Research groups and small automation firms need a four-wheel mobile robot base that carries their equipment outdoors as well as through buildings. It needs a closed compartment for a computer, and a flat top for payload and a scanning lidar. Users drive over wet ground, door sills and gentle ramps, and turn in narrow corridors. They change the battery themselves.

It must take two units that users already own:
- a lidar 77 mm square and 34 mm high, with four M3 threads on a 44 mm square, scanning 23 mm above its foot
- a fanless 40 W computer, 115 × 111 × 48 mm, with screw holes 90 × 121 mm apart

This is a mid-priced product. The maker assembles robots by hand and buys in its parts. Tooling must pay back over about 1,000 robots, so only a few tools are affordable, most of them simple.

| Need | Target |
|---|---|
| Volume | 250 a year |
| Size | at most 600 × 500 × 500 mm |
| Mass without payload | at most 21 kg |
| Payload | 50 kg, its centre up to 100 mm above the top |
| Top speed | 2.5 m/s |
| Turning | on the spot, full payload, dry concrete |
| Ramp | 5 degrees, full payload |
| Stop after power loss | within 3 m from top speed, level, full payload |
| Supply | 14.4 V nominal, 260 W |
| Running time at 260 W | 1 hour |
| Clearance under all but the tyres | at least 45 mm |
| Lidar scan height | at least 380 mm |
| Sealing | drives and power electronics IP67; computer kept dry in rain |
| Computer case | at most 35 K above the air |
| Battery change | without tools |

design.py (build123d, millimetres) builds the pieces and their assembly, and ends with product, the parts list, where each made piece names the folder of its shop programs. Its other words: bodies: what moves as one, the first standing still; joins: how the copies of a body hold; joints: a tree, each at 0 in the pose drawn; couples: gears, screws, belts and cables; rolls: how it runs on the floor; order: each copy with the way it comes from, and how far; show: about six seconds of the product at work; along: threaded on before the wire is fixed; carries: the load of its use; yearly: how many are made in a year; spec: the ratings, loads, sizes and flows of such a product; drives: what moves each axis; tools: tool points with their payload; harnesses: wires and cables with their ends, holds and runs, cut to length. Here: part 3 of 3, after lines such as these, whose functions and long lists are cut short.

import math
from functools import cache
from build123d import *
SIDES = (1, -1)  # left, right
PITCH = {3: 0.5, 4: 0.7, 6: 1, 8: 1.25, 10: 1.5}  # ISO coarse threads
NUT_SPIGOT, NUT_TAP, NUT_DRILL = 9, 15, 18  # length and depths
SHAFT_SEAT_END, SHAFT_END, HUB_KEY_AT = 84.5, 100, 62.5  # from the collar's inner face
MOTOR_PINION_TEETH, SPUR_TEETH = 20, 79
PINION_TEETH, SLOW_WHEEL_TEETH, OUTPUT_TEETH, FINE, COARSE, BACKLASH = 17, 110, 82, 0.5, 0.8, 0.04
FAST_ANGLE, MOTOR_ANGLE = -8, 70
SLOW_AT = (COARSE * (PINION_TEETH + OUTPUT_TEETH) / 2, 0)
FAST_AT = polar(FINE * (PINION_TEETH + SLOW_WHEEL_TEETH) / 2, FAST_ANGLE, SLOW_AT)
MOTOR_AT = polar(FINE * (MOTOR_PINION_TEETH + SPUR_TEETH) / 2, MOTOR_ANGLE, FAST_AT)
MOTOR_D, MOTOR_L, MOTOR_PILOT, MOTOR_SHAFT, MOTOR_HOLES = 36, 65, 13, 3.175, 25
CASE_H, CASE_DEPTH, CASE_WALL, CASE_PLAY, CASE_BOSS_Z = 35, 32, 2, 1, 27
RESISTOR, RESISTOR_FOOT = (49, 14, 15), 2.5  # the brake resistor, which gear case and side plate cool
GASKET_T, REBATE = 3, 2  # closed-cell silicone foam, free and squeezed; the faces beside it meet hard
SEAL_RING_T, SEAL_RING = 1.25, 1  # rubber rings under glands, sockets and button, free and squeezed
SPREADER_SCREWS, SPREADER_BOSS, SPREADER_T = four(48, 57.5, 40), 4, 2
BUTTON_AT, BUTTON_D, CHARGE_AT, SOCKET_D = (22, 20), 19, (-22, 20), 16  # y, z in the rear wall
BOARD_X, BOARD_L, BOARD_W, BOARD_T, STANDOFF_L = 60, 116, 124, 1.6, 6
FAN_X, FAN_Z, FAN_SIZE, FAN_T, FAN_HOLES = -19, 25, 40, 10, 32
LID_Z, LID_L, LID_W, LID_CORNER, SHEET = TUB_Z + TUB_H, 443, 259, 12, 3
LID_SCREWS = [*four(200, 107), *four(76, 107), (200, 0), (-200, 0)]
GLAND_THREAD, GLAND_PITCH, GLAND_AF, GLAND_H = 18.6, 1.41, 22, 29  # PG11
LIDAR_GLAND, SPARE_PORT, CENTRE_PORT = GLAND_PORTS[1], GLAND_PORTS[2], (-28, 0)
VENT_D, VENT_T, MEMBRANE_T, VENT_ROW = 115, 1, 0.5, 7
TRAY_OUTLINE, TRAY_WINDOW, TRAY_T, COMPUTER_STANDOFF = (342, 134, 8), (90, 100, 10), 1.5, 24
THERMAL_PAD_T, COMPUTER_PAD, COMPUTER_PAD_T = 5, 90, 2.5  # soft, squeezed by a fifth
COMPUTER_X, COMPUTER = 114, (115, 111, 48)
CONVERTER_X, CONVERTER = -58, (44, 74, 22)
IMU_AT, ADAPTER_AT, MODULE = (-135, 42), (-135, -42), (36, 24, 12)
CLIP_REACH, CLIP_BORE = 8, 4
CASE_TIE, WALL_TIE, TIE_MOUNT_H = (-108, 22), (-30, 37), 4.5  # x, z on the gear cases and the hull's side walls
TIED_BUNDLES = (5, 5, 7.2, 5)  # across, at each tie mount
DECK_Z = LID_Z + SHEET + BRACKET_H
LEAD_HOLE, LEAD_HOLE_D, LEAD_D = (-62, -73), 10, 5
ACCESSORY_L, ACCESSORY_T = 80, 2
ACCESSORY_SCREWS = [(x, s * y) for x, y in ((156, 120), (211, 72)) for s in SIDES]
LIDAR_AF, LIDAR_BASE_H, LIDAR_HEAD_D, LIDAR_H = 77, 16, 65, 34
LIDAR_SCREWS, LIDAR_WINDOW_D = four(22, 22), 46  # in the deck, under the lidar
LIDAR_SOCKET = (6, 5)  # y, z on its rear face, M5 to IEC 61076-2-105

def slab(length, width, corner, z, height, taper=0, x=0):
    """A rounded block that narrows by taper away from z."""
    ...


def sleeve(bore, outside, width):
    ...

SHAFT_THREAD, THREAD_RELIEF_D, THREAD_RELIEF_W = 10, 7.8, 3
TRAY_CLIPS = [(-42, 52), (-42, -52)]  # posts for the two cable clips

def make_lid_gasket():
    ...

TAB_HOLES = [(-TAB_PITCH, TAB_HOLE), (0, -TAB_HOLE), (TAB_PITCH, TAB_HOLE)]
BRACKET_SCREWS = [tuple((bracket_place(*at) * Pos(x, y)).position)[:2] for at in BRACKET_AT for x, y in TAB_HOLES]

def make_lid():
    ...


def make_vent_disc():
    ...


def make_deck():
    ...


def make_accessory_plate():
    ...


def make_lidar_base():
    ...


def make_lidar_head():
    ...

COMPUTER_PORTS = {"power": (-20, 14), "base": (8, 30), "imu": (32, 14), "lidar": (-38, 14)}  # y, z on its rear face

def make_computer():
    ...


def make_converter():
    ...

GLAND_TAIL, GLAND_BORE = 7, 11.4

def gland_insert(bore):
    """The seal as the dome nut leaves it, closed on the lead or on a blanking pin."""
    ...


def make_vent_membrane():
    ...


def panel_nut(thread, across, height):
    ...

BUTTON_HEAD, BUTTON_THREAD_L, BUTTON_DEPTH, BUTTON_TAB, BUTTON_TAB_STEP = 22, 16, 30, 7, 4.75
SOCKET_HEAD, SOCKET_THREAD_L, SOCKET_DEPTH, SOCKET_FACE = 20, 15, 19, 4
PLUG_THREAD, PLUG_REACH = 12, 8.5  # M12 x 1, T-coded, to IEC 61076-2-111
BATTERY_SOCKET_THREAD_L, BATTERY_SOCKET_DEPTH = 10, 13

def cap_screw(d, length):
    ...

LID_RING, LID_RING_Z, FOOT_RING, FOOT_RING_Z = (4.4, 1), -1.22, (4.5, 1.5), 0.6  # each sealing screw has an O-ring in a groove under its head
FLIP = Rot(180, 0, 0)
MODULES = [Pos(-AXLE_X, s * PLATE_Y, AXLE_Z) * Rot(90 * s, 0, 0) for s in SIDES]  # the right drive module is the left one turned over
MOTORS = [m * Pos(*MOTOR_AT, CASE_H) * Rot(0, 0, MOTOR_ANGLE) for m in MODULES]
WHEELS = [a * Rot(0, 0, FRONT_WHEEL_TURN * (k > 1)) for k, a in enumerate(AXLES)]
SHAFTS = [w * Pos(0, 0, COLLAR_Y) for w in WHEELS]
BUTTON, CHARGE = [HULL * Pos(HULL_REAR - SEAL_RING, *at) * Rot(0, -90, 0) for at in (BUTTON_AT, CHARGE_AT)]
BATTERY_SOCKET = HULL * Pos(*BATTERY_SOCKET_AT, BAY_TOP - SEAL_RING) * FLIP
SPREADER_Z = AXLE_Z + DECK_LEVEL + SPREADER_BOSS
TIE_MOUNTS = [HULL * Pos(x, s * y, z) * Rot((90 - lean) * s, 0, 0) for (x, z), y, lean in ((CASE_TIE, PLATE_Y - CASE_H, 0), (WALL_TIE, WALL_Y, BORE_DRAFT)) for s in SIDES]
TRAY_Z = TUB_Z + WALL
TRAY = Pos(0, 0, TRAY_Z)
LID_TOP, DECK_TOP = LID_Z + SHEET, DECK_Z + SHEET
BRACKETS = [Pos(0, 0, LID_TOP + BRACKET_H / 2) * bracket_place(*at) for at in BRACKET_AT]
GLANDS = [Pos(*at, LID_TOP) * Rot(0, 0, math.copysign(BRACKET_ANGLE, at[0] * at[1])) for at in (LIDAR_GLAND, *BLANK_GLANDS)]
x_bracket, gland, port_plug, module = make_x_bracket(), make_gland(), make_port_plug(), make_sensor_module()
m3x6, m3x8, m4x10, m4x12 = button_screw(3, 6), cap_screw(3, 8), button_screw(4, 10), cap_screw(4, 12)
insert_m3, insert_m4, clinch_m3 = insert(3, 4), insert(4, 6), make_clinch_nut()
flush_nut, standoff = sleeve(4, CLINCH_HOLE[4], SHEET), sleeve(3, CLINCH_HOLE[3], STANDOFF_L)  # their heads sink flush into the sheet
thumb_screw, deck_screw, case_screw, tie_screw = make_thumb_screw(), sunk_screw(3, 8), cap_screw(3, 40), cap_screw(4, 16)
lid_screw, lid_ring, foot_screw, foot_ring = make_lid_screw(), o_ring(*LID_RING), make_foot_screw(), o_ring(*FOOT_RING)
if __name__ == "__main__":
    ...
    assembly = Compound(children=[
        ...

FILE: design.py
        TRAY * Pos(COMPUTER_X, 0, COMPUTER_STANDOFF) * make_computer(),  # Computer-1
        TRAY * Pos(COMPUTER_X, 0, COMPUTER_STANDOFF + COMPUTER[2]) * slab(COMPUTER_PAD, COMPUTER_PAD, 3, 0, COMPUTER_PAD_T),  # Computer pad-1
        TRAY * Pos(CONVERTER_X, 0, STANDOFF_L) * make_converter(),  # Converter-1
        TRAY * Pos(*IMU_AT, STANDOFF_L) * module,  # Inertial sensor-1
        TRAY * Pos(*ADAPTER_AT, STANDOFF_L) * module,  # Lidar adapter-1
        Pos(0, 0, LID_Z - REBATE) * make_lid_gasket(),  # Lid gasket-1
        Pos(0, 0, LID_Z) * make_lid(),  # Lid-1
        *[Pos(*at, LID_Z) * insert_m4 for at in LID_SCREWS],  # Lid insert
        *[Pos(*at, LID_TOP) * lid_screw for at in LID_SCREWS],  # Lid screw
        *[Pos(*at, LID_TOP + LID_RING_Z) * lid_ring for at in LID_SCREWS],  # Lid screw seal
        Pos(0, 0, LID_TOP - VENT_T - MEMBRANE_T) * make_vent_membrane(),  # Vent membrane-1
        Pos(0, 0, LID_TOP - VENT_T) * make_vent_disc(),  # Vent disc-1
        *[Pos(*at, LID_Z) * port_plug for at in (SPARE_PORT, CENTRE_PORT)],  # Port plug
        *[at * gland for at in GLANDS],  # Gland
        *[at * Pos(0, 0, SEAL_RING) * FLIP * sleeve(GLAND_THREAD, GLAND_AF, SEAL_RING_T) for at in GLANDS],  # Gland ring
        *[at * Pos(0, 0, -SHEET) * FLIP * panel_nut(GLAND_THREAD, 24, 5) for at in GLANDS],  # Gland nut
        GLANDS[0] * gland_insert(LEAD_D),  # Gland seal-1
        *[at * gland_insert(0) for at in GLANDS[1:]],  # Gland blank
        *[at * x_bracket for at in BRACKETS],  # X bracket
        *[Pos(*at, LID_TOP + SHEET) * FLIP * flush_nut for at in BRACKET_SCREWS],  # Foot nut
        *[Pos(*at, LID_Z) * FLIP * foot_screw for at in BRACKET_SCREWS],  # Foot screw
        *[Pos(*at, LID_Z - FOOT_RING_Z) * foot_ring for at in BRACKET_SCREWS],  # Foot screw seal
        *[Pos(*at, DECK_Z - SHEET) * FLIP * clinch_m3 for at in BRACKET_SCREWS],  # Deck nut
        *[Pos(*at, DECK_TOP) * deck_screw for at in BRACKET_SCREWS],  # Deck screw
        Pos(0, 0, DECK_Z) * make_deck(),  # Deck-1
        Pos(0, 0, DECK_TOP) * make_accessory_plate(),  # Accessory plate-1
        *[Pos(*at, DECK_TOP + ACCESSORY_T) * cap_screw(3, 5) for at in ACCESSORY_SCREWS],  # Accessory screw
        Pos(0, 0, DECK_TOP) * make_lidar_base(),  # Lidar base-1
        Pos(0, 0, DECK_TOP) * Rot(0, 0, -45) * make_lidar_head(),  # Lidar head-1
        *[Pos(*at, DECK_Z) * FLIP * m3x8 for at in LIDAR_SCREWS],  # Lidar screw
    ])


def copies(name, count, first=1):
    return [f"{name}-{first + k}" for k in range(count)]


def batch(name, count, number):
    """The copies that belong to one wheel, side or bracket, where each has count of them."""
    return copies(name, count, (number - 1) * count + 1)


def put(what, way=None, travel=30):
    step = {"put": [what] if isinstance(what, str) else what}
    return {**step, "from": list(way), "travel": travel} if way else step


def group(name, steps, way, travel):
    return [{"group": name, "steps": steps}, put("@" + name, way, travel)]


def made(name, material, finish, **more):
    return {name: {"folder": name.lower().replace(" ", "_"), "material": material, "finish": finish, **more}}


def unit(what, material, finish, grams, **more):
    return {"bought": what, "material": material, "finish": finish, "grams": grams, **more}


def thread(d, at, z0, z1, male=False, pitch=None):
    return {"male": male, "d": d, "pitch": pitch or PITCH[d], "from": [*at, z0], "to": [*at, z1]}


ABOVE, BELOW, AHEAD, BEHIND = (0, 0, 1), (0, 0, -1), (1, 0, 0), (-1, 0, 0)
SIDE_NAMES = ("left", "right")
WHEEL_NAMES = [f"{side} {end} wheel" for end in ("rear", "front") for side in SIDE_NAMES]
SHAFT_NAMES = copies("Drive shaft", 2) + copies("Idler shaft", 2)


def outward(n):
    return (0, 1 if n % 2 else -1, 0)


def inward(n):
    return outward(n + 1)


def wheel_copies(n):
    once = ["Hub", "Hub key", "Wheel nut", "Pulley", "Tyre", "Inner tube"] + ["Output gear", "Gear key", "Gear circlip"] * (n <= 2)
    several = {"Rim half": 2, "Rim bolt": 4, "Rim screw": 2, "Rim nut": 2, "Pulley ring": 2, "Ring screw": 8, "Wheel bearing inner": 2}
    return [SHAFT_NAMES[n - 1], *[f"{name}-{n}" for name in once], *[c for name, count in several.items() for c in batch(name, count, n)]]


def bearing(kind, n):
    return [f"{kind} bearing inner-{n}", f"{kind} bearing outer-{n}"]


def axle_steps(n):
    key_way = tuple(Plane(WHEELS[n - 1]).x_dir)
    return [*group(f"axle {n}", [
        put(SHAFT_NAMES[n - 1]), put(bearing("Wheel", 2 * n - 1), inward(n), 40), put(bearing("Wheel", 2 * n), outward(n), 90),
        *[put(f"Gear key-{n}", key_way)] * (n <= 2), put(f"Bearing housing-{n}", outward(n), 120), put(f"Bore circlip-{n}", inward(n)), put(f"Shaft seal-{n}", outward(n), 80),
        put(f"O-ring-{n}", inward(n), 40), put(f"Hub key-{n}", key_way, 50)], outward(n), 50),
        put(batch("Housing screw", 4, n), outward(n))]


def pinion_steps(n, shaft, wheel, kind):
    """Wheel and bearings are pressed on at the bench, each bearing by its inner ring."""
    return {"group": f"{shaft.lower()} {n}", "steps": [put(f"{shaft}-{n}"), put(f"{wheel}-{n}", inward(n)), put(bearing(kind, 2 * n - 1), outward(n)), put(bearing(kind, 2 * n), inward(n))]}


def gear_steps(n):
    """The outer rings slide into their seats. Output gear and slow shaft go in meshed; the fast shaft comes in beside the slow wheel."""
    way, module = inward(n), Plane(MODULES[n - 1] * Rot(0, 0, FAST_ANGLE))
    return [*group(f"output stage {n}", [put(f"Output gear-{n}"), pinion_steps(n, "Slow shaft", "Slow wheel", "Slow"), put(f"@slow shaft {n}", AHEAD)], way, 50),
            put(f"Gear circlip-{n}", way), pinion_steps(n, "Fast shaft", "Spur wheel", "Gear"),
            {"put": [f"@fast shaft {n}"], "path": [list(module.z_dir * 6), list(module.x_dir * 5), list(module.z_dir * 40)]}]


def drive_steps(n):
    way, back = inward(n), outward(n)
    return [*group(f"drive {n}", [
        put(f"Side plate-{n}"), put(batch("Dowel", 2, n), way), *axle_steps(n), *axle_steps(n + 2), put(f"Tension cam-{n}", back), put(f"Cam screw-{n}", back), *gear_steps(n),
        # The teeth are greased, and the joint face gets its sealant, before the case goes on
        *group(f"motor {n}", [put([f"Motor stator-{n}", f"Motor rotor-{n}"]), put(f"Motor pinion-{n}", back), put(f"Set screw-{n}", tuple(Plane(MOTORS[n - 1]).x_dir)),
                              put(f"Gear case-{n}", back), put(batch("Motor screw", 2, n), back, 40)], way, 50),
        put(batch("Case screw", 4, n), way, 60), put([f"Grease plug-{n}", f"Grease plug seal-{n}"], back), put(f"Brake resistor-{n}", way), put(batch("Resistor screw", 2, n), way),
        put([f"Window gasket-{n}", f"Tie mount-{n}"], way, 110)], back, 120), put(batch("Plate screw", 6, n), back)]


def belt_steps(n):
    """With the cam turned back, the belt slides over the open ends of both pulleys; it is tensioned through the front pulley's web."""
    way, back, axles = outward(n), inward(n), (n, n + 2)
    pulley = lambda k: group(f"pulley {k}", [put(f"Pulley-{k}"), put(f"Pulley ring-{2 * k - 1}", back), put(batch("Ring screw", 4, 2 * k - 1), back)], way, 110)
    return [*pulley(n), *pulley(n + 2), put(f"Cleated belt-{n}", way, 110),
            put([f"Pulley ring-{2 * k}" for k in axles], way, 70), put([c for k in axles for c in batch("Ring screw", 4, 2 * k)], way)]


def wheel_steps(n):
    """The wheel is bolted up and inflated at the bench."""
    way = outward(n)
    return [*group(f"wheel {n}", [put(f"Hub-{n}"), put(f"Rim half-{2 * n - 1}", way, 60), put([f"Tyre-{n}", f"Inner tube-{n}"], way, 100), put(f"Rim half-{2 * n}", way, 60),
                                  put(batch("Rim screw", 2, n), way, 60), put(batch("Rim nut", 2, n), inward(n), 60),
                                  put(batch("Rim bolt", 4, n), way, 60)], way, 70), put(f"Wheel nut-{n}", way, 60)]


def sealed(copy, ring, way):
    """A panel part takes its sealing ring, then goes into its hole."""
    return group(copy.lower(), [put(copy), put(ring, [-v for v in way], 50)], way, 70)


def bracket_steps(n):
    aside = [list(Plane(BRACKETS[n - 1]).y_dir * 6 * y) for _, y in TAB_HOLES]
    nuts = [{"put": [nut], "path": [[0, 0, lift], way]} for name, lift in (("Foot nut", 6), ("Deck nut", -5)) for nut, way in zip(batch(name, 3, n), aside)]
    return group(f"bracket {n}", [put(f"X bracket-{n}"), *nuts], ABOVE, 50)


def socket(reference, **more):
    return {"board": "Control board-1", "ref": reference, **more}


def end(copy, at, out, by="lead", **more):
    return {"on": copy, "by": by, "at": list(at), "out": list(out), **more}


def computer_port(name, by="USB-A"):
    y, z = COMPUTER_PORTS[name]
    return end("Computer-1", (COMPUTER_X - COMPUTER[0] / 2, y, TRAY_Z + COMPUTER_STANDOFF + z), BEHIND, by, row=[0, 1, 0])


def harness(name, after, first, last, way, wires=(), cable=None, holds=None):
    """One run from end to end; a wire is net, pin, size and amps."""
    return {"name": name, "after": after, "ends": {"a": first, "b": last}, "holds": holds or {}, "runs": [["a", *way, "b"]],
            "wires": [[net, f"a.{k}", f"b.{pin}", size, amps] for k, (net, pin, size, amps) in enumerate(wires, 1)],
            "cables": [{"from": "a", "to": "b", **cable}] if cable else []}


def motor_harnesses(n, power_way, sensor_way):
    """The phase leads leave the side of the motor's end cap, and are soldered to their plug at a right angle and sleeved."""
    side, motor, stator = SIDE_NAMES[n - 1], "LR"[n - 1], f"Motor stator-{n}"
    cap = MODULES[n - 1] * Pos(*MOTOR_AT, CASE_H + MOTOR_L)
    keyed = "red sleeves and marks on the left, green on the right"
    phases = [(f"{motor}_{phase}", k, f"AWG14 {colour} silicone", 13.3) for k, (phase, colour) in enumerate(zip("UVW", ("blue", "yellow", "orange")), 1)]
    signals = zip(["GND", *[f"{motor}_{phase}_HALL" for phase in "UVW"], f"{motor}_NTC", "+5V"], ("black", "orange", "white", "green", "blue", "red"))
    return [harness(f"Motor {side}", "Board screw-1", end(stator, (cap * Pos(MOTOR_D / 2, 0, -8)).position, AHEAD, row=[0, 1, 0]),
                    socket(f"J{n + 2}", keyed=keyed, exit=list(outward(n))), power_way, phases),
            harness(f"Sensors {side}", "Board screw-1", end(stator, cap.position, inward(n), row=[0, 0, 1]), socket(f"J{n + 4}", keyed=keyed), sensor_way,
                    [(net, k, f"AWG28 {colour}", 0.05) for k, (net, colour) in enumerate(signals, 1)])]


def ties(n):
    return {name: {"tie": f"Tie mount-{k}", "at": list((TIE_MOUNTS[k - 1] * Pos(0, 0, TIE_MOUNT_H + TIED_BUNDLES[k - 1] / 2)).position), "along": [1, 0, 0]}
            for name, k in (("case", n), ("wall", n + 2))}


def with_resistors(loom, *ways):
    """The brake resistors' leads join a loom at its tie on the hull's wall."""
    for n, way in enumerate(ways, 1):
        lead, plug = f"resistor{n}", f"plug{n}"
        loom["ends"][lead] = end(f"Brake resistor-{n}", (MODULES[n - 1] * Pos(RESISTOR[0] / 2, 0, CASE_H + RESISTOR[2] / 2)).position, AHEAD, row=[0, 1, 0])
        loom["ends"][plug] = socket(f"J{n + 11}", keyed="the two sockets are in parallel: either plug may go in either")
        loom["runs"].append([lead, *way, plug])
        loom["wires"] += [[net, f"{lead}.{k}", f"{plug}.{k}", f"AWG18 {colour} silicone", 5] for k, net, colour in ((1, "DUMP", "black"), (2, "VM", "red"))]
    return loom


def clip(n):
    x, y = TRAY_CLIPS[n - 1]
    return {"clip": {"by": f"Cable clip-{n}", "at": [x, y + SIDES[n - 1] * CLIP_REACH, UNIT_Z + CLIP_BORE / 2 + 1], "along": [1, 0, 0]}}


def module_lead(copy, at):
    return end(copy, (at[0] + MODULE[0] / 2, at[1], UNIT_Z + MODULE[2] / 2), AHEAD)


def converter_lead(y):
    return end("Converter-1", (CONVERTER_X + CONVERTER[0] / 2, y, UNIT_Z + 12), AHEAD, row=[0, 1, 0])


UNIT_Z = TRAY_Z + STANDOFF_L
USB_CABLE = {"kind": "USB cable", "d": CLIP_BORE, "amps": 0.5}
ALU, SHEET_ALU, GEAR_STEEL = "aluminium 6061-T6", "aluminium 5052-H32", "case-hardening steel 16MnCr5"
BLACK_ALU = "#222326 anodised aluminium"
MOTOR = "sensored brushless inrunner motor 3665, 2050 KV, 16.8 V 15 A, 50 amperes for 5 seconds, with thermistor"
TYRE = "pneumatic tyre 4.10/3.50-4 with inner tube, block tread, 135 kg"
LIDAR = "360 degree lidar with its motor, RPLIDAR S2 size, 5 V 2 W, with a 4-pin M5 socket"
LID_SCREW = "sealing screw M4 x 10, countersunk, with silicone O-ring and nylon locking patch"
FOOT_SCREW = "sealing screw M4 x 6, wide pan head, with silicone O-ring and nylon locking patch"
LOCKED_SCREWS = {
    "ISO4762 M3x8": ["Cover screw", "Motor screw", "Lidar screw", "Resistor screw"], "ISO4762 M3x40": ["Case screw"], "ISO4762 M3x14": ["Fan screw"], "ISO4762 M3x5": ["Accessory screw"],
    "ISO4762 M4x12": ["Plate screw"], "ISO4762 M4x16": ["Tie bar screw"], "ISO4762 M6x10": ["Rim screw"], "ISO7380 M3x6": ["Spreader screw", "Board screw", "Computer screw", "Unit screw", "Ring screw"],
    "ISO7380 M4x10": ["Housing screw", "Tub screw"], "ISO7380 M4x12": ["Cam screw"],
    "ISO10642 M3x8": ["Deck screw"], "ISO4017 M8x16": ["Rim bolt"], "ISO4026 M3x3": ["Set screw"]}
STANDARD = {
    "ISO2338 3x10": ["Dowel"], "CLINCH M3": ["Fan nut", "Deck nut"],
    "STANDOFF M4x3": ["Foot nut"], "STANDOFF M3x6": ["Board standoff", "Unit standoff"], "STANDOFF M3x24": ["Computer standoff"],
    "BEARING 6903": ["Wheel bearing inner", "Wheel bearing outer"], "BEARING 626": ["Slow bearing inner", "Slow bearing outer"], "BEARING 624": ["Gear bearing inner", "Gear bearing outer"]}
# The inserts are knurled and melted in; standoffs and nuts are clinched into the sheet
PRESSED = {"Hull-1": {"Cover insert": 12, "Panel insert": 4, "Plate insert": 12, "Door insert": 4, "Spreader insert": 4}, "Hull cover-1": {"Tub insert": 8},
           "Tub-1": {"Lid insert": 10}, "Heat spreader-1": {"Board standoff": 6, "Fan nut": 2}, "Equipment plate-1": {"Computer standoff": 4, "Unit standoff": 8}}

product = {
    "name": "Four-wheel skid-steer robot with payload tub and lidar deck",
    "yearly": 250,
    "pieces": {
        **made("Hull", "PC", "black plastic"), **made("Hull cover", "PC", "black plastic"), **made("Front panel", "PC", "black plastic"),
        **made("Tub", "ASA", "black plastic"), **made("Pulley", ALU, BLACK_ALU), **made("Tension cam", "stainless steel 304", "stainless steel"),
        **made("Side plate", ALU, BLACK_ALU), **made("Gear case", ALU, "aluminium"), **made("Bearing housing", ALU, BLACK_ALU),
        **made("Hub", ALU, BLACK_ALU), **made("Pulley ring", SHEET_ALU, BLACK_ALU), **made("Tie bar", ALU, BLACK_ALU),
        **made("Wheel nut", ALU, BLACK_ALU, threads=[thread(SHAFT_THREAD, (0, 0), -NUT_SPIGOT, NUT_TAP - NUT_SPIGOT)]),
        **made("Drive shaft", "stainless steel 304", "stainless steel", threads=[thread(SHAFT_THREAD, (0, 0), SHAFT_END, SHAFT_SEAT_END + THREAD_RELIEF_W, True)]),
        **made("Idler shaft", "stainless steel 304", "stainless steel", threads=[thread(SHAFT_THREAD, (0, 0), SHAFT_END, SHAFT_SEAT_END + THREAD_RELIEF_W, True)]),
        **made("Motor pinion", GEAR_STEEL, "steel"), **made("Fast shaft", GEAR_STEEL, "steel"), **made("Slow shaft", GEAR_STEEL, "steel"), **made("Slow wheel", GEAR_STEEL, "steel"),

        **made("Spur wheel", GEAR_STEEL, "steel"), **made("Output gear", GEAR_STEEL, "steel"), **made("Rim half", "structural steel S355", "zinc steel"),
        **made("Lid", SHEET_ALU, "#e2e2e0 anodised aluminium"), **made("Deck", SHEET_ALU, "aluminium"), **made("X bracket", SHEET_ALU, "#e2e2e0 anodised aluminium"),
        **made("Accessory plate", SHEET_ALU, "#b4c6d6 anodised aluminium"), **made("Vent disc", SHEET_ALU, "#e2e2e0 anodised aluminium"),
        **made("Battery door", SHEET_ALU, BLACK_ALU), **made("Heat spreader", SHEET_ALU, "aluminium"), **made("Equipment plate", SHEET_ALU, "aluminium"),
        **made("Hull gasket", "foam", "black foam"), **made("Window gasket", "foam", "black foam"), **made("Port gasket", "foam", "black foam"),
        **made("Lid gasket", "foam", "black foam"), **made("Battery pad", "foam", "black foam"), **made("Control board", "FR4", "green plastic"),
        **{name: {"bought": size + " with nylon locking patch", "finish": "stainless steel"} for size, names in LOCKED_SCREWS.items() for name in names},
        **{name: {"bought": size, "finish": "stainless steel"} for size, names in STANDARD.items() for name in names},
        **{f"{place} insert": {"bought": "INSERT M3x4"} for place in ("Cover", "Panel", "Spreader")},
        **{f"{place} insert": {"bought": "INSERT M4x6"} for place in ("Plate", "Door", "Tub", "Lid")},
        "Panel screw": {"bought": "ISO7380 M3x6 with nylon locking patch", "finish": "blackened stainless steel"},
        "O-ring": {"bought": "ORING 50x1.5"},
        "Tub O-ring": {"bought": "ORING 10x1.5"},
        "Lid screw": unit(LID_SCREW, "stainless steel", "stainless steel", 1.2, threads=[thread(4, (0, 0), -2.48, -10, True)]),
        "Lid screw seal": unit(LID_SCREW, "silicone", "black rubber", 0.02),
        **{name: unit(FOOT_SCREW, "stainless steel", "stainless steel", 1.7, threads=[thread(4, (0, 0), 0, -6, True)]) for name in ("Foot screw", "Grease plug")},
        **{name: unit(FOOT_SCREW, "silicone", "black rubber", 0.04) for name in ("Foot screw seal", "Grease plug seal")},
        "Door screw": unit("knurled thumb screw M4 x 8, low, head 16 x 3.5", "stainless steel", "stainless steel", 6, threads=[thread(4, (0, 0), 0, -8, True)]),
        "Shaft seal": unit("rotary shaft seal 17 x 26 x 7, type A, nbr, stainless garter", "rubber", "black rubber", 5),
        "Gear circlip": unit("shaft circlip DIN 471 15 x 1, groove 14.3 x 1.1", "spring steel", "blackened spring steel", 0.7),
        "Bore circlip": unit("bore circlip DIN 472 30 x 1.2, groove 31.4 x 1.3", "spring steel", "blackened spring steel", 2),
        "Hub key": unit("parallel key DIN6885 A 5 x 5 x 36, stainless steel", "stainless steel 316", "stainless steel", 6.9),
        "Gear key": unit("parallel key DIN6885 A 5 x 5 x 16, steel C45", "steel C45", "bright steel", 2.9),
        "Rim nut": unit("hexagon nut M6, stainless steel", "stainless steel", "stainless steel", 2.4, threads=[thread(6, (0, 0), 0, 5.2)]),
        "Motor stator": unit(MOTOR, "aluminium", BLACK_ALU, 200, threads=[thread(3, (0, s * MOTOR_HOLES / 2), 0, 6) for s in SIDES]),
        "Motor rotor": unit(MOTOR, "steel", "steel", 58),
        "Brake resistor": unit("aluminium-housed wirewound resistor 1 ohm, size 50, with leads", "aluminium", "aluminium", 32),
        "Tyre": unit(TYRE, "rubber", "#2c2d30 rubber", 780),
        "Inner tube": unit(TYRE, "rubber", "black rubber", 160),
        "Cleated belt": unit("timing belt 390 H 150 with 22 cleats, endless, 78 teeth", "rubber", "black rubber", 190),
        "Battery": unit("lithium-ion battery pack 4S 14.4 V 294 Wh, in a sealed case with its connector and finger grip, 20 A protection, thermistor and gauge", "plastic", "black plastic", 1400),
        "Battery socket": unit("sealed blind-mate battery socket M16, floating, 2 x 30 A and 2 signals, with leads", "plastic", "black plastic", 12,
                               threads=[thread(SOCKET_D, (0, 0), 0, -BATTERY_SOCKET_THREAD_L, True, 1.5)]),
        "Charge socket": unit("circular connector M12 T, 4 pins, panel, front mount, 63 V, 12 A", "brass", "nickel", 21,
                              threads=[thread(SOCKET_D, (0, 0), 0, -SOCKET_THREAD_L, True, 1.5), thread(PLUG_THREAD, (0, 0), SOCKET_FACE, SOCKET_FACE - PLUG_REACH - 0.5, pitch=1)]),
        "Loop plug": unit("moulded shorting plug M12 T, pins 3 and 4 linked, IP67", "pa6", "black plastic", 5, threads=[thread(PLUG_THREAD, (0, 0), 0, -PLUG_REACH, True, 1)]),
        "Socket seal": unit("flat EPDM sealing ring 16 x 20", "rubber", "black rubber", 0.2),
        "Button seal": unit("flat EPDM sealing ring 19 x 22", "rubber", "black rubber", 0.2),
        "Tie mount": unit("self-adhesive cable tie mount 19 x 19", "pa6", "white plastic", 1),
        "Socket nut": unit("panel nut M16 x 1.5", "brass", "nickel", 3, threads=[thread(SOCKET_D, (0, 0), 0, 3, pitch=1.5)]),
        "Power button": unit("sealed latching push button switch 19 mm, 5 A, IP67", "stainless steel", "stainless steel", 25, threads=[thread(BUTTON_D, (0, 0), 0, -BUTTON_THREAD_L, True, 1)]),
        "Button nut": unit("panel nut M19 x 1", "brass", "nickel", 3, threads=[thread(BUTTON_D, (0, 0), 0, 3, pitch=1)]),
        "Fan": unit("axial fan 40 mm, 5 V 1 W, with leads", "plastic", "black plastic", 14),
        "Gap pad": unit("soft insulating thermal gap pad 43 x 18 x 5, conductivity 6", "silicone", "grey rubber", 11),
        "Computer pad": unit("soft thermal gap pad 90 x 90 x 2.5, conductivity 6", "silicone", "grey rubber", 58),
        "Computer": unit("fanless mini computer 19 V 40 W, flange mounted", "aluminium", "#4a4c50 anodised aluminium", 550),
        "Converter": unit("potted DC converter, 9 to 18 V in, 19 V 3 A out, fused, with leads", "aluminium", "aluminium", 110),
        "Inertial sensor": unit("cased USB inertial sensor 5 V 0.3 W", "plastic", "orange plastic", 14),
        "Lidar adapter": unit("cased serial to USB adapter for the lidar, 5 V", "plastic", "black plastic", 12),
        "Lidar base": unit(LIDAR, "plastic", "#4a4c52 plastic", 120, threads=[thread(3, at, 0, 6) for at in LIDAR_SCREWS]),
        "Lidar head": unit(LIDAR, "plastic", "#26282e plastic", 70),
        "Cable clip": unit("nylon P-clip 4 mm, M3, black", "pa6", "black plastic", 0.4),
        "Vent membrane": unit("self-adhesive ePTFE vent membrane, 115 across", "fabric", "white plastic", 2),
        "Port plug": unit("EPDM blanking plug for a 19 mm hole", "rubber", "black rubber", 1.5),
        "Gland": unit("cable gland PG11 with dome nut, cable 5 to 10 mm, black nylon, IP68", "pa6", "black plastic", 9, threads=[thread(GLAND_THREAD, (0, 0), SEAL_RING, -GLAND_TAIL, True, GLAND_PITCH)]),
        "Gland nut": unit("nylon locknut PG11", "pa6", "black plastic", 1.4, threads=[thread(GLAND_THREAD, (0, 0), 0, 5, pitch=GLAND_PITCH)]),
        "Gland ring": unit("flat EPDM sealing ring 18.6 x 22", "rubber", "black rubber", 0.2),
        "Gland seal": unit("clamping seal of a PG11 cable gland, cable 5 to 10 mm", "rubber", "black rubber", 1.3),
        "Gland blank": unit("seal with blanking pin for a PG11 cable gland", "rubber", "black rubber", 1.6),
    },
    "bodies": {
        "chassis": ["Hull-1"],
        **{name: wheel_copies(n) for n, name in enumerate(WHEEL_NAMES, 1)},
        **{f"{side} slow shaft": [f"Slow shaft-{n}", f"Slow wheel-{n}", *batch("Slow bearing inner", 2, n)] for n, side in enumerate(SIDE_NAMES, 1)},
        **{f"{side} fast shaft": [f"Fast shaft-{n}", f"Spur wheel-{n}", *batch("Gear bearing inner", 2, n)] for n, side in enumerate(SIDE_NAMES, 1)},
        **{f"{side} rotor": [f"Motor rotor-{n}", f"Motor pinion-{n}", f"Set screw-{n}"] for n, side in enumerate(SIDE_NAMES, 1)},
        "lidar head": ["Lidar head-1"],
    },
    "joins": [
        *[[c, host, "press"] for host, kinds in PRESSED.items() for name, count in kinds.items() for c in copies(name, count)],
        *[[c, f"X bracket-{n}", "press"] for n in range(1, 5) for c in batch("Foot nut", 3, n) + batch("Deck nut", 3, n)],
        *[[c, SHAFT_NAMES[n - 1], "press"] for n in range(1, 5) for c in batch("Wheel bearing inner", 2, n)],
        *[[f"Shaft seal-{n}", f"Bearing housing-{n}", "press"] for n in range(1, 5)],
        *[[f"Tyre-{n}", c, "press"] for n in range(1, 5) for c in batch("Rim half", 2, n)],  # the tube's air presses the beads on the flanges
        *[[f"Bore circlip-{n}", f"Bearing housing-{n}", "snap"] for n in range(1, 5)],
        *[[f"Gear circlip-{n}", f"Drive shaft-{n}", "snap"] for n in (1, 2)],
        *[[c, f"Side plate-{n}", "press"] for n in (1, 2) for c in batch("Dowel", 2, n)],
        *[[c, f"Slow shaft-{n}", "press"] for n in (1, 2) for c in [f"Slow wheel-{n}", *batch("Slow bearing inner", 2, n)]],
        *[[c, f"Fast shaft-{n}", "press"] for n in (1, 2) for c in [f"Spur wheel-{n}", *batch("Gear bearing inner", 2, n)]],
        ["Gland seal-1", "Gland-1", "press"], ["Gland blank-1", "Gland-2", "press"], ["Gland blank-2", "Gland-3", "press"],  # squeezed by the dome nut
        ["Vent membrane-1", "Lid-1", "glue"], ["Vent disc-1", "Vent membrane-1", "glue"], ["Lid gasket-1", "Tub-1", "glue"],
        *[[c, host, "glue"] for name, host in (("Battery pad", "Battery door-1"), ("Port plug", "Lid-1")) for c in copies(name, 2)],
        *[[c, host, "glue"] for c, host in zip(copies("Tie mount", 4), copies("Gear case", 2) + ["Hull-1"] * 2)],
        ["Gap pad-1", "Heat spreader-1", "glue"], ["Gap pad-2", "Heat spreader-1", "glue"], ["Computer pad-1", "Computer-1", "glue"],  # held by their own tack and squeeze
    ],
    "joints": [
        *[{"name": name, "type": "hinge", "on": "chassis", "moves": name, "at": list(at.position), "axis": [0, 1, 0]} for name, at in zip(WHEEL_NAMES, SHAFTS)],
        *[{"name": f"{side} {name}", "type": "hinge", "on": "chassis", "moves": f"{side} {name}", "at": list((m * Pos(*at, CASE_BOSS_Z)).position), "axis": [0, 1, 0]}
          for side, m in zip(SIDE_NAMES, MODULES) for name, at in (("slow shaft", SLOW_AT), ("fast shaft", FAST_AT), ("rotor", MOTOR_AT))],
        {"name": "lidar head", "type": "hinge", "on": "chassis", "moves": "lidar head", "at": [0, 0, DECK_TOP], "axis": [0, 0, 1]},
    ],
    "couples": [couple for n, side in enumerate(SIDE_NAMES, 1) for couple in (
        {"follows": f"{side} front wheel", "drive": f"{side} rear wheel", "between": [f"Pulley-{n + 2}", f"Pulley-{n}"], "belt": f"Cleated belt-{n}"},
        {"follows": f"{side} slow shaft", "drive": f"{side} rear wheel", "ratio": -OUTPUT_TEETH / PINION_TEETH, "between": [f"Slow shaft-{n}", f"Output gear-{n}"]},
        {"follows": f"{side} fast shaft", "drive": f"{side} slow shaft", "ratio": -SLOW_WHEEL_TEETH / PINION_TEETH, "between": [f"Fast shaft-{n}", f"Slow wheel-{n}"]},
        {"follows": f"{side} rotor", "drive": f"{side} fast shaft", "ratio": -SPUR_TEETH / MOTOR_PINION_TEETH, "between": [f"Motor pinion-{n}", f"Spur wheel-{n}"]})],
    "drives": [
        # 4.66 mN m/A x 123.3 x 86 % is 0.49 N m for each ampere in the windings: 13.3 A rated, 50 A peak; 188 rpm is 2.5 m/s and takes 11.3 V.
        # A turn on the spot with 50 kg on dry concrete takes 21 N m. The pack's 14 A for the drives give 6.6 N m to 1.3 m/s, and 3.5 N m at top speed.
        # The controller keeps starting and braking to 0.2 g, as the robot pitches over at 0.37 g with 50 kg on the deck.
        # A tilt sensor on the control board lets it count the slope within the 0.2 g.
        *[{"joint": f"{side} rear wheel", "by": [f"Motor stator-{n}", f"Motor rotor-{n}"], "rated": 6.6, "peak": 24.7, "speed": 1128} for n, side in enumerate(SIDE_NAMES, 1)],
        {"joint": "lidar head", "by": ["Lidar base-1", "Lidar head-1"], "rated": 0.005, "peak": 0.01, "speed": 3600},
    ],
    "tools": [{"on": "Deck-1", "at": [0, 0, DECK_TOP], "payload_kg": 50}],
    "carries": [{"on": ["Deck-1"], "newtons": 490}],
    "rolls": {"along": [1, 0, 0], "wheels": [[name, f"Tyre-{n}"] for n, name in enumerate(WHEEL_NAMES, 1)]},
    "order": [
        put("Hull-1"), put(copies("Cover insert", 12) + copies("Spreader insert", 4), ABOVE, 60), put(copies("Door insert", 4), BELOW), put(copies("Panel insert", 4), AHEAD),
        *[put(batch("Plate insert", 6, n), outward(n)) for n in (1, 2)],
        *sealed("Battery socket-1", "Socket seal-1", BELOW), put("Socket nut-1", ABOVE, 60),
        *sealed("Charge socket-1", "Socket seal-2", BEHIND), *sealed("Power button-1", "Button seal-1", BEHIND),
        {"put": ["Button nut-1", "Socket nut-2"], "path": [[40, 0, 0], [0, 0, 60]]},
        *[{"put": [f"Tie mount-{n + 2}"], "path": [[0, -15 * side, 0], [0, 0, 40]]} for n, side in enumerate(SIDES, 1)],
        *drive_steps(1), *drive_steps(2),
        put(batch("Tie bar", 2, 1), BEHIND), put(batch("Tie bar", 2, 2), AHEAD), *[put(batch("Tie bar screw", 4, n), outward(n)) for n in (1, 2)],
        *group("spreader", [put("Heat spreader-1"), put(copies("Board standoff", 6), BELOW), put(copies("Fan nut", 2), BEHIND), put("Fan-1", AHEAD),
                            put(copies("Fan screw", 2), AHEAD), put(copies("Gap pad", 2), ABOVE)], ABOVE, 70),
        put(copies("Spreader screw", 4), ABOVE, 70), put("Control board-1", ABOVE, 70), put(copies("Board screw", 6), ABOVE, 70), put("Hull gasket-1", ABOVE),
        *group("cover", [put("Hull cover-1"), put(copies("Tub insert", 8), ABOVE)], ABOVE, 40), put(copies("Cover screw", 12), ABOVE),
        put("Front panel-1", AHEAD), put(copies("Panel screw", 4), AHEAD),
        *belt_steps(1), *belt_steps(2),
        *[step for n in range(1, 5) for step in wheel_steps(n)],
        put(["Port gasket-1", *copies("Tub O-ring", 8)], ABOVE), *group("tub", [put("Tub-1"), put(copies("Lid insert", 10), ABOVE)], ABOVE, 80),
        *group("tray", [put("Equipment plate-1"), put(copies("Computer standoff", 4) + copies("Unit standoff", 8), BELOW)], ABOVE, 90), put(copies("Tub screw", 8), ABOVE, 90),
        put(["Computer-1", "Converter-1", "Inertial sensor-1", "Lidar adapter-1", *copies("Cable clip", 2)], ABOVE, 90),
        put(copies("Computer screw", 4) + copies("Unit screw", 8), ABOVE, 90), put(["Computer pad-1", "Lid gasket-1"], ABOVE),
        *group("lid", [
            put("Lid-1"), put("Vent membrane-1", ABOVE), put("Vent disc-1", ABOVE), put(copies("Port plug", 2), BELOW),
            put(copies("Gland ring", 3), ABOVE), put(copies("Gland", 3), ABOVE), put(copies("Gland nut", 3), BELOW), put(["Gland seal-1", *copies("Gland blank", 2)], ABOVE),
            *[step for n in range(1, 5) for step in bracket_steps(n)], *[put([f"Foot screw-{k}", f"Foot screw seal-{k}"], BELOW) for k in range(1, 13)]], ABOVE, 50),
        *[put([f"Lid screw-{k}", f"Lid screw seal-{k}"], ABOVE) for k in range(1, 11)],
        *group("deck", [put("Deck-1"), put(["Lidar base-1", "Lidar head-1"], ABOVE), put(copies("Lidar screw", 4), BELOW)], ABOVE, 30), put(copies("Deck screw", 12), ABOVE),
        put("Accessory plate-1", ABOVE), put(copies("Accessory screw", 4), ABOVE),
        {"put": ["Battery-1"], "path": [[0, 0, -75], [260, 0, 0]]},
        *group("door", [put("Battery door-1"), put(copies("Battery pad", 2), ABOVE)], BELOW, 40), put(copies("Door screw", 4), BELOW),
        put("Loop plug-1", BEHIND),
    ],
    # Rails: BAT 14.4 V from the pack, which cuts off at 20 A. VM, through F1 20 A, relay K1 30 A and a shunt, feeds the six half bridges.
    # The controller holds both drives together to 14 A; with payload, relays and logic that is 17.7 A, and 18.4 A from a flat pack.
    # VSW, through F2 7 A and the power button, feeds the payload outlet and the regulators: 5 V 0.5 A (Hall sensors, fan) and 3.3 V (logic).
    # 19 V 3 A from the converter feeds the computer, whose USB ports feed lidar and inertial sensor.
    # Left motor: U1 to U3, J3, sensors J5. Right motor: U4 to U6, J4, sensors J6. Fan: Q2, J11. Battery J1, its gauge J2.
    # The charger gives 5 A through J8, a diode and F3 7 A: four hours. F3 and F4 reset themselves; F1 and F2 blow only if the board or a lead fails.
    # Braking: the bridges feed the pack, and Q3 chops what it can't take into the brake resistors (J12, J13): 564 W at 16.8 V.
    # Stop: the power button (J7), F4 0.75 A and the loop plug (J8) lie in series with the coils of K1 and K2 and with VM's precharge.
    # If one opens or the pack fails, K1 cuts the drives and K2's break contact brakes them into the resistors: 23 A and 0.2 g from top speed, loaded.
    # K3 and K4 short the windings as soon as the motors stand or have slowed, or after three seconds at the latest,
    # so that the dead robot stands on the level and only creeps, at 67 mm/s, loaded on 10 degrees.
    # Heat: the computer's goes through its pad into the anodised lid and brackets, its case 33 K over the air at 40 W;
    # the fan carries that of bridges and motors to the gear cases, which pass it out through the side plates.
    "harnesses": [
        *motor_harnesses(1, [115, [-27, -28, 156], [0, -28, 170], [28, -28, 170]], [90, [-48, -32, 148], [-15, -36, 158]]),
        *motor_harnesses(2, [145, [-32, 24, 122], [-28, 28, 152], [0, 28, 170], [28, 28, 170]], [115, [-46, 33, 118], [-36, 36, 145], [-5, 36, 160]]),
        harness("Battery", "Board screw-1", end("Battery socket-1", (BATTERY_SOCKET * Pos(2.5, 0, -BATTERY_SOCKET_DEPTH)).position, ABOVE, row=[0, 1, 0]), socket("J1"),
                [115, [150, -28, 168], [164, -5, 155]], [("GND", 1, "AWG12 black silicone", 20), ("BAT", 2, "AWG12 red silicone", 20)]),
        harness("Battery gauge", "Board screw-1", end("Battery socket-1", (BATTERY_SOCKET * Pos(-4, 0, -BATTERY_SOCKET_DEPTH)).position, ABOVE, row=[0, 1, 0]), socket("J2"),
                [60, [119, -24, 168]], [("SCL", 1, "AWG26 yellow", 0.01), ("SDA", 2, "AWG26 white", 0.01)]),
        with_resistors(
            harness("Button and brake resistors", "Board screw-1",
                    end("Power button-1", (BUTTON * Pos(0, BUTTON_TAB_STEP / 2, -BUTTON_DEPTH - BUTTON_TAB)).position, AHEAD, "solder", row=[0, 1, 0], pitch=BUTTON_TAB_STEP),
                    socket("J7"), [47, "case", 95, [-70, 41, 170], "wall", 96], [("BUTTON", 1, "AWG18 red", 4.4), ("VSW", 2, "AWG18 orange", 4.4)], holds=ties(1)),
            [120, [-95, 28, 150], [-66, 35, 170], "wall", 125, [15, 57, 172], [45, 59, 165], [72, 56, 170]],
            [150, [-98, -15, 148], [-66, 22, 170], "wall", 135, [15, 52, 172], [45, 56, 159], [70, 47, 170]]),
        harness("Charger and stop", "Board screw-1", end("Charge socket-1", (CHARGE * Pos(0, 0, -SOCKET_DEPTH)).position, AHEAD, "solder", row=[0, 1, 0], pitch=3), socket("J8"),
                [66, "case", 95, [-70, -41, 170], "wall", 100],
                [("CHARGE", 1, "AWG18 red", 5), ("GND", 2, "AWG18 black", 5), ("LOOP", 3, "AWG22 orange", 0.1), ("STOP", 4, "AWG22 yellow", 0.1)], holds=ties(2)),
        harness("Fan", "Board screw-1", end("Fan-1", (FAN_X + SPREADER_T + FAN_T, -19.5, SPREADER_Z + FAN_Z + 5), AHEAD, row=[0, 0, 1]), socket("J11"),
                [38], [("+5V", 1, "AWG26 red", 0.2), ("FAN_LOW", 2, "AWG26 black", 0.2)]),
        harness("Payload power", "Computer screw-1", converter_lead(12), socket("J9", after="Board screw-1"),
                [95, [4, 9, 200]], [("VSW", 1, "AWG18 red", 4), ("GND", 3, "AWG18 black", 4)]),
        harness("Base link", "Computer screw-1", computer_port("base"), socket("J10", after="Board screw-1"), [110, [11, -5, 200]],
                cable={"kind": "USB cable", "d": 3.2, "cores": [["USB_DM", "2", "2", "white", 0.01], ["USB_DP", "3", "3", "green", 0.01], ["GND", "4", "4", "black", 0.01]]}),
        harness("Computer power", "Computer screw-1", converter_lead(-20), computer_port("power", "barrel"), [76], cable={"kind": "2x0.5 cable", "d": 3.5, "amps": 2.1}),
        harness("Inertial sensor", "Computer screw-1", module_lead("Inertial sensor-1", IMU_AT), computer_port("imu"), [80, "clip", 90], cable=USB_CABLE, holds=clip(1)),
        harness("Lidar adapter", "Computer screw-1", module_lead("Lidar adapter-1", ADAPTER_AT), computer_port("lidar"), [80, "clip", 90], cable=USB_CABLE, holds=clip(2)),
        # The lidar's lead is threaded through the gland at the bench and plugged in as the lid goes on; its loop in the tub lets the lid be
        # set down beside the robot. Its M5 plug passes the deck's hole.
        harness("Lidar", "Gland seal-1", end("Lidar base-1", (-LIDAR_AF / 2, LIDAR_SOCKET[0], DECK_TOP + LIDAR_SOCKET[1]), BEHIND, "M5 4", after="@deck"),
                end("Lidar adapter-1", (ADAPTER_AT[0] + 8, ADAPTER_AT[1] - 7, UNIT_Z + MODULE[2]), ABOVE, "JST XH 4", row=[1, 0, 0], fitted_in_place=True, after="@lid"),
                [216, [-78, -16, 372], [-66, -50, 377], [*LEAD_HOLE, DECK_Z + 1], [-70, -82, 331], [-110, -81, 312], "gland",
                 330, [-108, -62, 243], [-92, -10, 232], [-105, 45, 228], [-150, 45, 228], [-150, -5, 234], [-130, -36, 236]],
                cable={"kind": "4x0.14 cable", "d": LEAD_D, "amps": 0.4}, holds={"gland": {"by": "Gland seal-1", "at": [*LIDAR_GLAND, LID_TOP + 21], "along": [0, 0, -1]}}),
    ],
    "show": [
        {"move": {"roll": 600, "lidar head": 720}, "seconds": 2},
        {"move": {"roll": -300, "lidar head": 1620}, "seconds": 2.5},
        {"move": {"roll": 0, "lidar head": 2160}, "seconds": 1.5},
    ],
    "spec": {"grams": 18400, "size": [540, 450, 399], "volts": 14.4, "watts": 260, "run_hours": 1},
}
